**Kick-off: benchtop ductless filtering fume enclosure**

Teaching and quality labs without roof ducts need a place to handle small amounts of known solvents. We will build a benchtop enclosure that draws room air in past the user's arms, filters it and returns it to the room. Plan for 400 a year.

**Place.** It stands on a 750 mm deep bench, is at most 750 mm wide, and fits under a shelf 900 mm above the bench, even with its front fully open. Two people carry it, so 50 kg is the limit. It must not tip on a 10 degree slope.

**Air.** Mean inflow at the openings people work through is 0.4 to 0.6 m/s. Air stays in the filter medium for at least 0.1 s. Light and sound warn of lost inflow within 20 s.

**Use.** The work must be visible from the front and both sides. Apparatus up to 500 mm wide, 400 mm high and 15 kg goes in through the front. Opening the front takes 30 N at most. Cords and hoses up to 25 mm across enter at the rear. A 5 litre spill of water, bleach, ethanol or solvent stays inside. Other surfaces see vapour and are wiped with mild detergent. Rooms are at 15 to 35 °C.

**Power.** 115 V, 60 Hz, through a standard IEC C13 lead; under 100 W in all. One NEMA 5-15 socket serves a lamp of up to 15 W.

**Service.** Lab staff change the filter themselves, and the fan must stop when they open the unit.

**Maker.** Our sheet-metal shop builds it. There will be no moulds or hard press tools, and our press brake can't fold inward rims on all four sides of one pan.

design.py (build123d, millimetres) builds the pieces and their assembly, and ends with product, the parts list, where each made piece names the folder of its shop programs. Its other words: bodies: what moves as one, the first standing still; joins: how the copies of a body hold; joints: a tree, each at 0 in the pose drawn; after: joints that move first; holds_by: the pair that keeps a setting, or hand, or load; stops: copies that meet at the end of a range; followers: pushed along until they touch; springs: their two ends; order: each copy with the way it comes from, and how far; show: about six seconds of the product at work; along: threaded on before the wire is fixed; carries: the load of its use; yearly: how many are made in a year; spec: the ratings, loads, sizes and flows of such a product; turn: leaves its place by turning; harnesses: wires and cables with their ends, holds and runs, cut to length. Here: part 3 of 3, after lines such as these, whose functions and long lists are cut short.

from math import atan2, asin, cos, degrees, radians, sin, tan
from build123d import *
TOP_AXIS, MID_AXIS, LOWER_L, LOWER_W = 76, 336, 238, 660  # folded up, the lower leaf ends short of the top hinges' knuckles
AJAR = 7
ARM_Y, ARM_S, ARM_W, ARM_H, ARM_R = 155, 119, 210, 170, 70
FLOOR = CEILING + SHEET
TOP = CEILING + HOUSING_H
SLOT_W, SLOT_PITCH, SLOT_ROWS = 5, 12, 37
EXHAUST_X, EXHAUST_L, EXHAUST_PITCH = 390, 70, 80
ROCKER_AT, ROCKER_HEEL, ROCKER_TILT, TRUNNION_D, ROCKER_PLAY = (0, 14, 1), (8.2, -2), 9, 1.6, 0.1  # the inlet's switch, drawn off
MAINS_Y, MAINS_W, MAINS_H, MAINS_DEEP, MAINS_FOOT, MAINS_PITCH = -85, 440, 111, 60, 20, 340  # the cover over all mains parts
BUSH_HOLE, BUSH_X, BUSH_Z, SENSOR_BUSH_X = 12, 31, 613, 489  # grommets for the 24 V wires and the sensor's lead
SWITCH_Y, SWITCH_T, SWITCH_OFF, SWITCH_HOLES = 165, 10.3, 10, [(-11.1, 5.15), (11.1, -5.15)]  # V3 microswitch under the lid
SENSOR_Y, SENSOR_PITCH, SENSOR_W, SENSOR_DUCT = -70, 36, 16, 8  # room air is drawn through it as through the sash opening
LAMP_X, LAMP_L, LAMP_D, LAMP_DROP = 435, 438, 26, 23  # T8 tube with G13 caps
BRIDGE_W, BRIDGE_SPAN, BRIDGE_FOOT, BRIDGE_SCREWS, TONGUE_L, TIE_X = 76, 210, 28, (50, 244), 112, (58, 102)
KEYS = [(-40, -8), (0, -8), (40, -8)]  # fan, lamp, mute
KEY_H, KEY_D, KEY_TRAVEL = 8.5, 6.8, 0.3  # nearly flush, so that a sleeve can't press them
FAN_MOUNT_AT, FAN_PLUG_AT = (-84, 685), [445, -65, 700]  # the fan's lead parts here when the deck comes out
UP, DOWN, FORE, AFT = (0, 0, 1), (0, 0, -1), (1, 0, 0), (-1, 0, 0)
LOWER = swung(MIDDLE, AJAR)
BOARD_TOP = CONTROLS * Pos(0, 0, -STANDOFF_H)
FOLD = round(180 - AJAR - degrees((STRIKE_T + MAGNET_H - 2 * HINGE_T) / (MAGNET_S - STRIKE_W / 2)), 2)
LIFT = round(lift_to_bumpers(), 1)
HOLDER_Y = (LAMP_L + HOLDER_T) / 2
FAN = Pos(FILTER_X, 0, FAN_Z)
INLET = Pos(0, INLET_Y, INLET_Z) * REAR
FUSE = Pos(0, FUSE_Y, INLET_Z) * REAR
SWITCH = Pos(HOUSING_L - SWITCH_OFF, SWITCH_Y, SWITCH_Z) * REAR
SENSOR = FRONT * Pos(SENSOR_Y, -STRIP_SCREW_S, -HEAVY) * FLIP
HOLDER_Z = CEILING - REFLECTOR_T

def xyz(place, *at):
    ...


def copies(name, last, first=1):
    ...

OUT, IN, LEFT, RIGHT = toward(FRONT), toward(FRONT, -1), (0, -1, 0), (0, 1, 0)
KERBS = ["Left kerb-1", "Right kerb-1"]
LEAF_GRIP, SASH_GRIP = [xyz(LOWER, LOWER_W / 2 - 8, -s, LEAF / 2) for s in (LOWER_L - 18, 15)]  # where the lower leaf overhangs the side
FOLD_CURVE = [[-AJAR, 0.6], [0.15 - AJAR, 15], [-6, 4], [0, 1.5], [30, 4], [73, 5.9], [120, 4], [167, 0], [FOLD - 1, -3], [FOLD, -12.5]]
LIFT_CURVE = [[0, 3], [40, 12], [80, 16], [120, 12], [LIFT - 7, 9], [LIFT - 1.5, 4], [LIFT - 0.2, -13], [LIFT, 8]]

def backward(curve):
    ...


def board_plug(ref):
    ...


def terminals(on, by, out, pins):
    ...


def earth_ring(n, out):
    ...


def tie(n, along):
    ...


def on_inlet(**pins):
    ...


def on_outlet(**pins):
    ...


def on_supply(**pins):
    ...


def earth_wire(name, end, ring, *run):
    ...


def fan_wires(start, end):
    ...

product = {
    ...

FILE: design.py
    "harnesses": [
        {"name": "Mains", "after": "Earth nut-1",
         "ends": {"inlet": on_inlet(L=14, N=2), "supply": on_supply(L=2, N=1), "outlet": on_outlet(L=(-7, 8), N=(7, 8)),
                  "fuse": terminals("Outlet fuse-1", "spade 4.8", FORE, {"1": xyz(FUSE, 0, 4, -25), "2": xyz(FUSE, 0, -4, -25)})},
         "holds": {"fork": {"at": [51, -133, 680], "along": list(LEFT)}},
         "runs": [["inlet", 150, [50, -80, 686], [24, -10, 694], "supply"], ["inlet", 33, "fork"], ["fork", 36, "fuse"], ["fork", 145, [50, -235, 684], "outlet"]],
         "wires": [["L", "inlet.L", "supply.L", "AWG18 black", 0.8], ["N", "inlet.N", "supply.N", "AWG18 white", 0.8],
                   ["L", "inlet.L", "fuse.1", "AWG18 black", 0.2], ["L_OUTLET", "fuse.2", "outlet.L", "AWG18 black", 0.2], ["N", "inlet.N", "outlet.N", "AWG18 white", 0.2]]},
        earth_wire("Inlet earth", on_inlet(PE=-14), earth_ring(1, RIGHT), 88, [48, -108, 630]),
        earth_wire("Supply earth", on_supply(PE=0), earth_ring(2, RIGHT), 108, [20, -12, 642]),
        earth_wire("Outlet earth", on_outlet(PE=(0, -12)), earth_ring(3, LEFT), 98, [46, -258, 632]),
        {"name": "24 V", "after": "Pod screw-1",  # the lid switch cuts it, and so stops the fan
         "ends": {"supply": on_supply(GND=-1, V=-2), "board": board_plug("J1"),
                  "switch": terminals("Lid switch-1", "spade 4.8", LEFT, {"COM": xyz(SWITCH, 15, -4.5, SWITCH_T / 2), "NO": xyz(SWITCH, 15, 2.5, SWITCH_T / 2)})},
         "holds": {f"t{n}": {**tie(n, way), "after": "Cover screw-1" if n > 1 else "Pod screw-1"} for n, way in enumerate((RIGHT, RIGHT, FORE, FORE, FORE, LEFT, LEFT), 1)},
         "runs": [["supply", 149, [40, -2, 655], [38, 35, 616], "t1", 147, [BUSH_X, MAINS_Y + MAINS_W / 2, BUSH_Z], "t2", 100, "t3", 147, "t4", 147, "t5", 118, "t6", 127, "t7",
                   110, [488, 58, 634], "board"], ["t7", 148, [480, 78, 635], [485, 108, 695], "switch"]],
         "wires": [["+24V_IN", "supply.V", "switch.COM", "AWG22 red", 1.8], ["+24V", "switch.NO", "board.1", "AWG22 red", 1.8], ["GND", "supply.GND", "board.2", "AWG22 black", 1.8]]},
        {"name": "Lamp", "after": "Pod screw-1",
         "ends": {"board": board_plug("J3"),
                  **{name: {"on": f"Lamp holder-{n}", "by": "lead", "at": [LAMP_X, s * HOLDER_Y, HOLDER_Z + 9], "out": list(UP)} for n, name, s in ((1, "left", -1), (2, "right", 1))}},
         "holds": {"fork": {"at": [475, -16, 640], "along": list(AFT)}, "t8": tie(8, LEFT), "t9": tie(9, RIGHT)},
         "runs": [["board", 65, "fork"], ["fork", 110, "t8", 135, [442, -205, 626], "left"], ["fork", 140, "t9", 135, [442, 205, 626], "right"]],
         "wires": [["+24V", "board.1", "left.1", "AWG24 red", 0.3], ["LAMP", "board.2", "right.1", "AWG24 blue", 0.3]]},
        {"name": "Airflow", "after": "Pod screw-1",
         "ends": {"sensor": {"on": "Airflow sensor-1", "by": "lead", "at": xyz(SENSOR, 0, -SENSOR_W / 2, SENSOR_W - 4), "out": list(UP), "row": list(RIGHT), "pitch": 1.5},
                  "board": {**board_plug("J4"), "fitted_in_place": True}},
         "runs": [["sensor", 118, [SENSOR_BUSH_X, SENSOR_Y, FLOOR], [490, -55, 638], "board"]],
         "wires": [[net, f"sensor.{n}", f"board.{n}", f"AWG26 {colour}", 0.02] for n, (net, colour) in enumerate((("+5V", "red"), ("GND", "black"), ("FLOW_IN", "white")), 1)]},
        {"name": "Fan feed", "after": "Pod screw-1",
         "ends": {"board": board_plug("J2"), "socket": {"by": "JST SM 3", "at": FAN_PLUG_AT, "out": list(LEFT), "row": list(UP), "mates": "Fan.plug"}},
         "holds": {"t10": tie(10, LEFT)},
         "runs": [{"via": ["board", 149, [492, 0, 686], [488, -50, 685], "t10", 100, [472, -115, 692], "socket"], "cover": "sleeve"}],
         "wires": fan_wires("board", "socket")},
        {"name": "Fan", "after": "Clamp screw-1",
         "ends": {"fan": {"on": "Fan motor-1", "by": "lead", "at": xyz(FAN, 36, 0, -3), "out": list(FORE), "row": list(RIGHT), "pitch": 1.7},
                  "plug": {"by": "JST SM 3", "at": FAN_PLUG_AT, "out": list(RIGHT), "row": list(UP), "mates": "Fan feed.socket"}},
         "holds": {f"t{n}": {"tie": "Fan bridge-1", "at": xyz(FAN, x, 0, -2.2), "along": list(FORE)} for n, x in enumerate(TIE_X, 1)},
         "runs": [{"via": ["fan", 23, "t1", 44, "t2", 138, [425, -12, 708], "plug"], "cover": "sleeve"}],
         "wires": fan_wires("fan", "plug")},
    ],
    "carries": [{"on": ["Tray-1"], "newtons": 200}],
    "spec": {
        "size": [None, LOWER_W, 734], "grams": 41000, "volts": 115, "watts": 62, "rpm": 3100, "range_c": [15, 35],
        # Spills stay in the welded pan, where they meet its epoxy powder coat and not the steel under it
        "wetted": ["Tray-1", "Sill-1", "Rear wall-1", *KERBS], "meets": ["water", "detergent", "ethanol", "bleach", "solvents"],
        "flows": [{"of": "air", "in": xyz(LOWER, ARM_Y, -ARM_S, 0), "out": [EXHAUST_X - EXHAUST_PITCH / 2, 5 * SLOT_PITCH, TOP]}],
        "acts": [
            {"act": "switch on at the mains rocker", "joint": "power", "from": 0, "to": 2 * ROCKER_TILT, "grip": "Mains rocker-1", "at": xyz(INLET, 7, 14, 5.5), "hold": "Tray-1",
             "by": [*copies("Rocker spring", 2), *[[f"Rocker plunger-{n}", f"Contact blade-{n}"] for n in (1, 2)]],
             "curve": [[0, 5], [ROCKER_TILT - 2, 4.2], [ROCKER_TILT + 2, -1], [2 * ROCKER_TILT, -2]], "source": "worked"},
            {"act": "sash: fold the lower leaf up", "joint": "fold", "from": -AJAR, "to": FOLD, "grip": "Lower leaf-1", "at": LEAF_GRIP, "hold": "Tray-1",
             "by": ["Catch magnet-1", "Fold magnet disc-1", "its weight"], "curve": FOLD_CURVE, "source": "worked"},
            {"act": "sash: lift both leaves for large ware", "joint": "lift", "from": 0, "to": LIFT, "grip": "Lower leaf-1", "at": SASH_GRIP, "hold": "Tray-1",
             "by": ["Upper catch magnet-1", "its weight"], "curve": LIFT_CURVE, "source": "worked"},
            {"act": "sash: pull both leaves off the catch and lower them", "joint": "lift", "from": LIFT, "to": 0, "grip": "Lower leaf-1", "at": SASH_GRIP, "hold": "Tray-1",
             "by": ["Upper catch magnet-1", "its weight"], "curve": backward(LIFT_CURVE), "source": "worked"},
            {"act": "sash: lower the leaf onto its catch", "joint": "fold", "from": FOLD, "to": -AJAR, "grip": "Lower leaf-1", "at": LEAF_GRIP, "hold": "Tray-1",
             "by": ["Catch magnet-1", "Fold magnet disc-1", "its weight"], "curve": backward(FOLD_CURVE), "source": "worked"},
            {"act": "key press", "joint": "fan key", "from": 0, "to": KEY_TRAVEL, "grip": "Key button-1", "at": xyz(BOARD_TOP, *KEYS[0], KEY_H), "hold": "Tray-1",
             "by": ["the switch's snap dome"], "curve": [[0, 0], [0.18, 5], [0.25, 2.7], [KEY_TRAVEL, 5.5]], "source": "usual for such a switch"},
        ],
    },
    "show": [
        {"move": {"fold": FOLD}, "seconds": 1}, {"move": {"lift": LIFT}, "seconds": 1}, {"move": {"lift": 0}, "seconds": 0.8}, {"move": {"fold": -AJAR}, "seconds": 1},
        {"move": {"power": 2 * ROCKER_TILT}, "seconds": 0.3}, {"move": {"fan key": KEY_TRAVEL, "lamp key": KEY_TRAVEL}, "seconds": 0.2}, {"move": {"fan key": 0, "lamp key": 0}, "seconds": 0.2},
        {"light": True, "move": {"fan": 1440}, "seconds": 1.7, "steady": True},
    ],
}
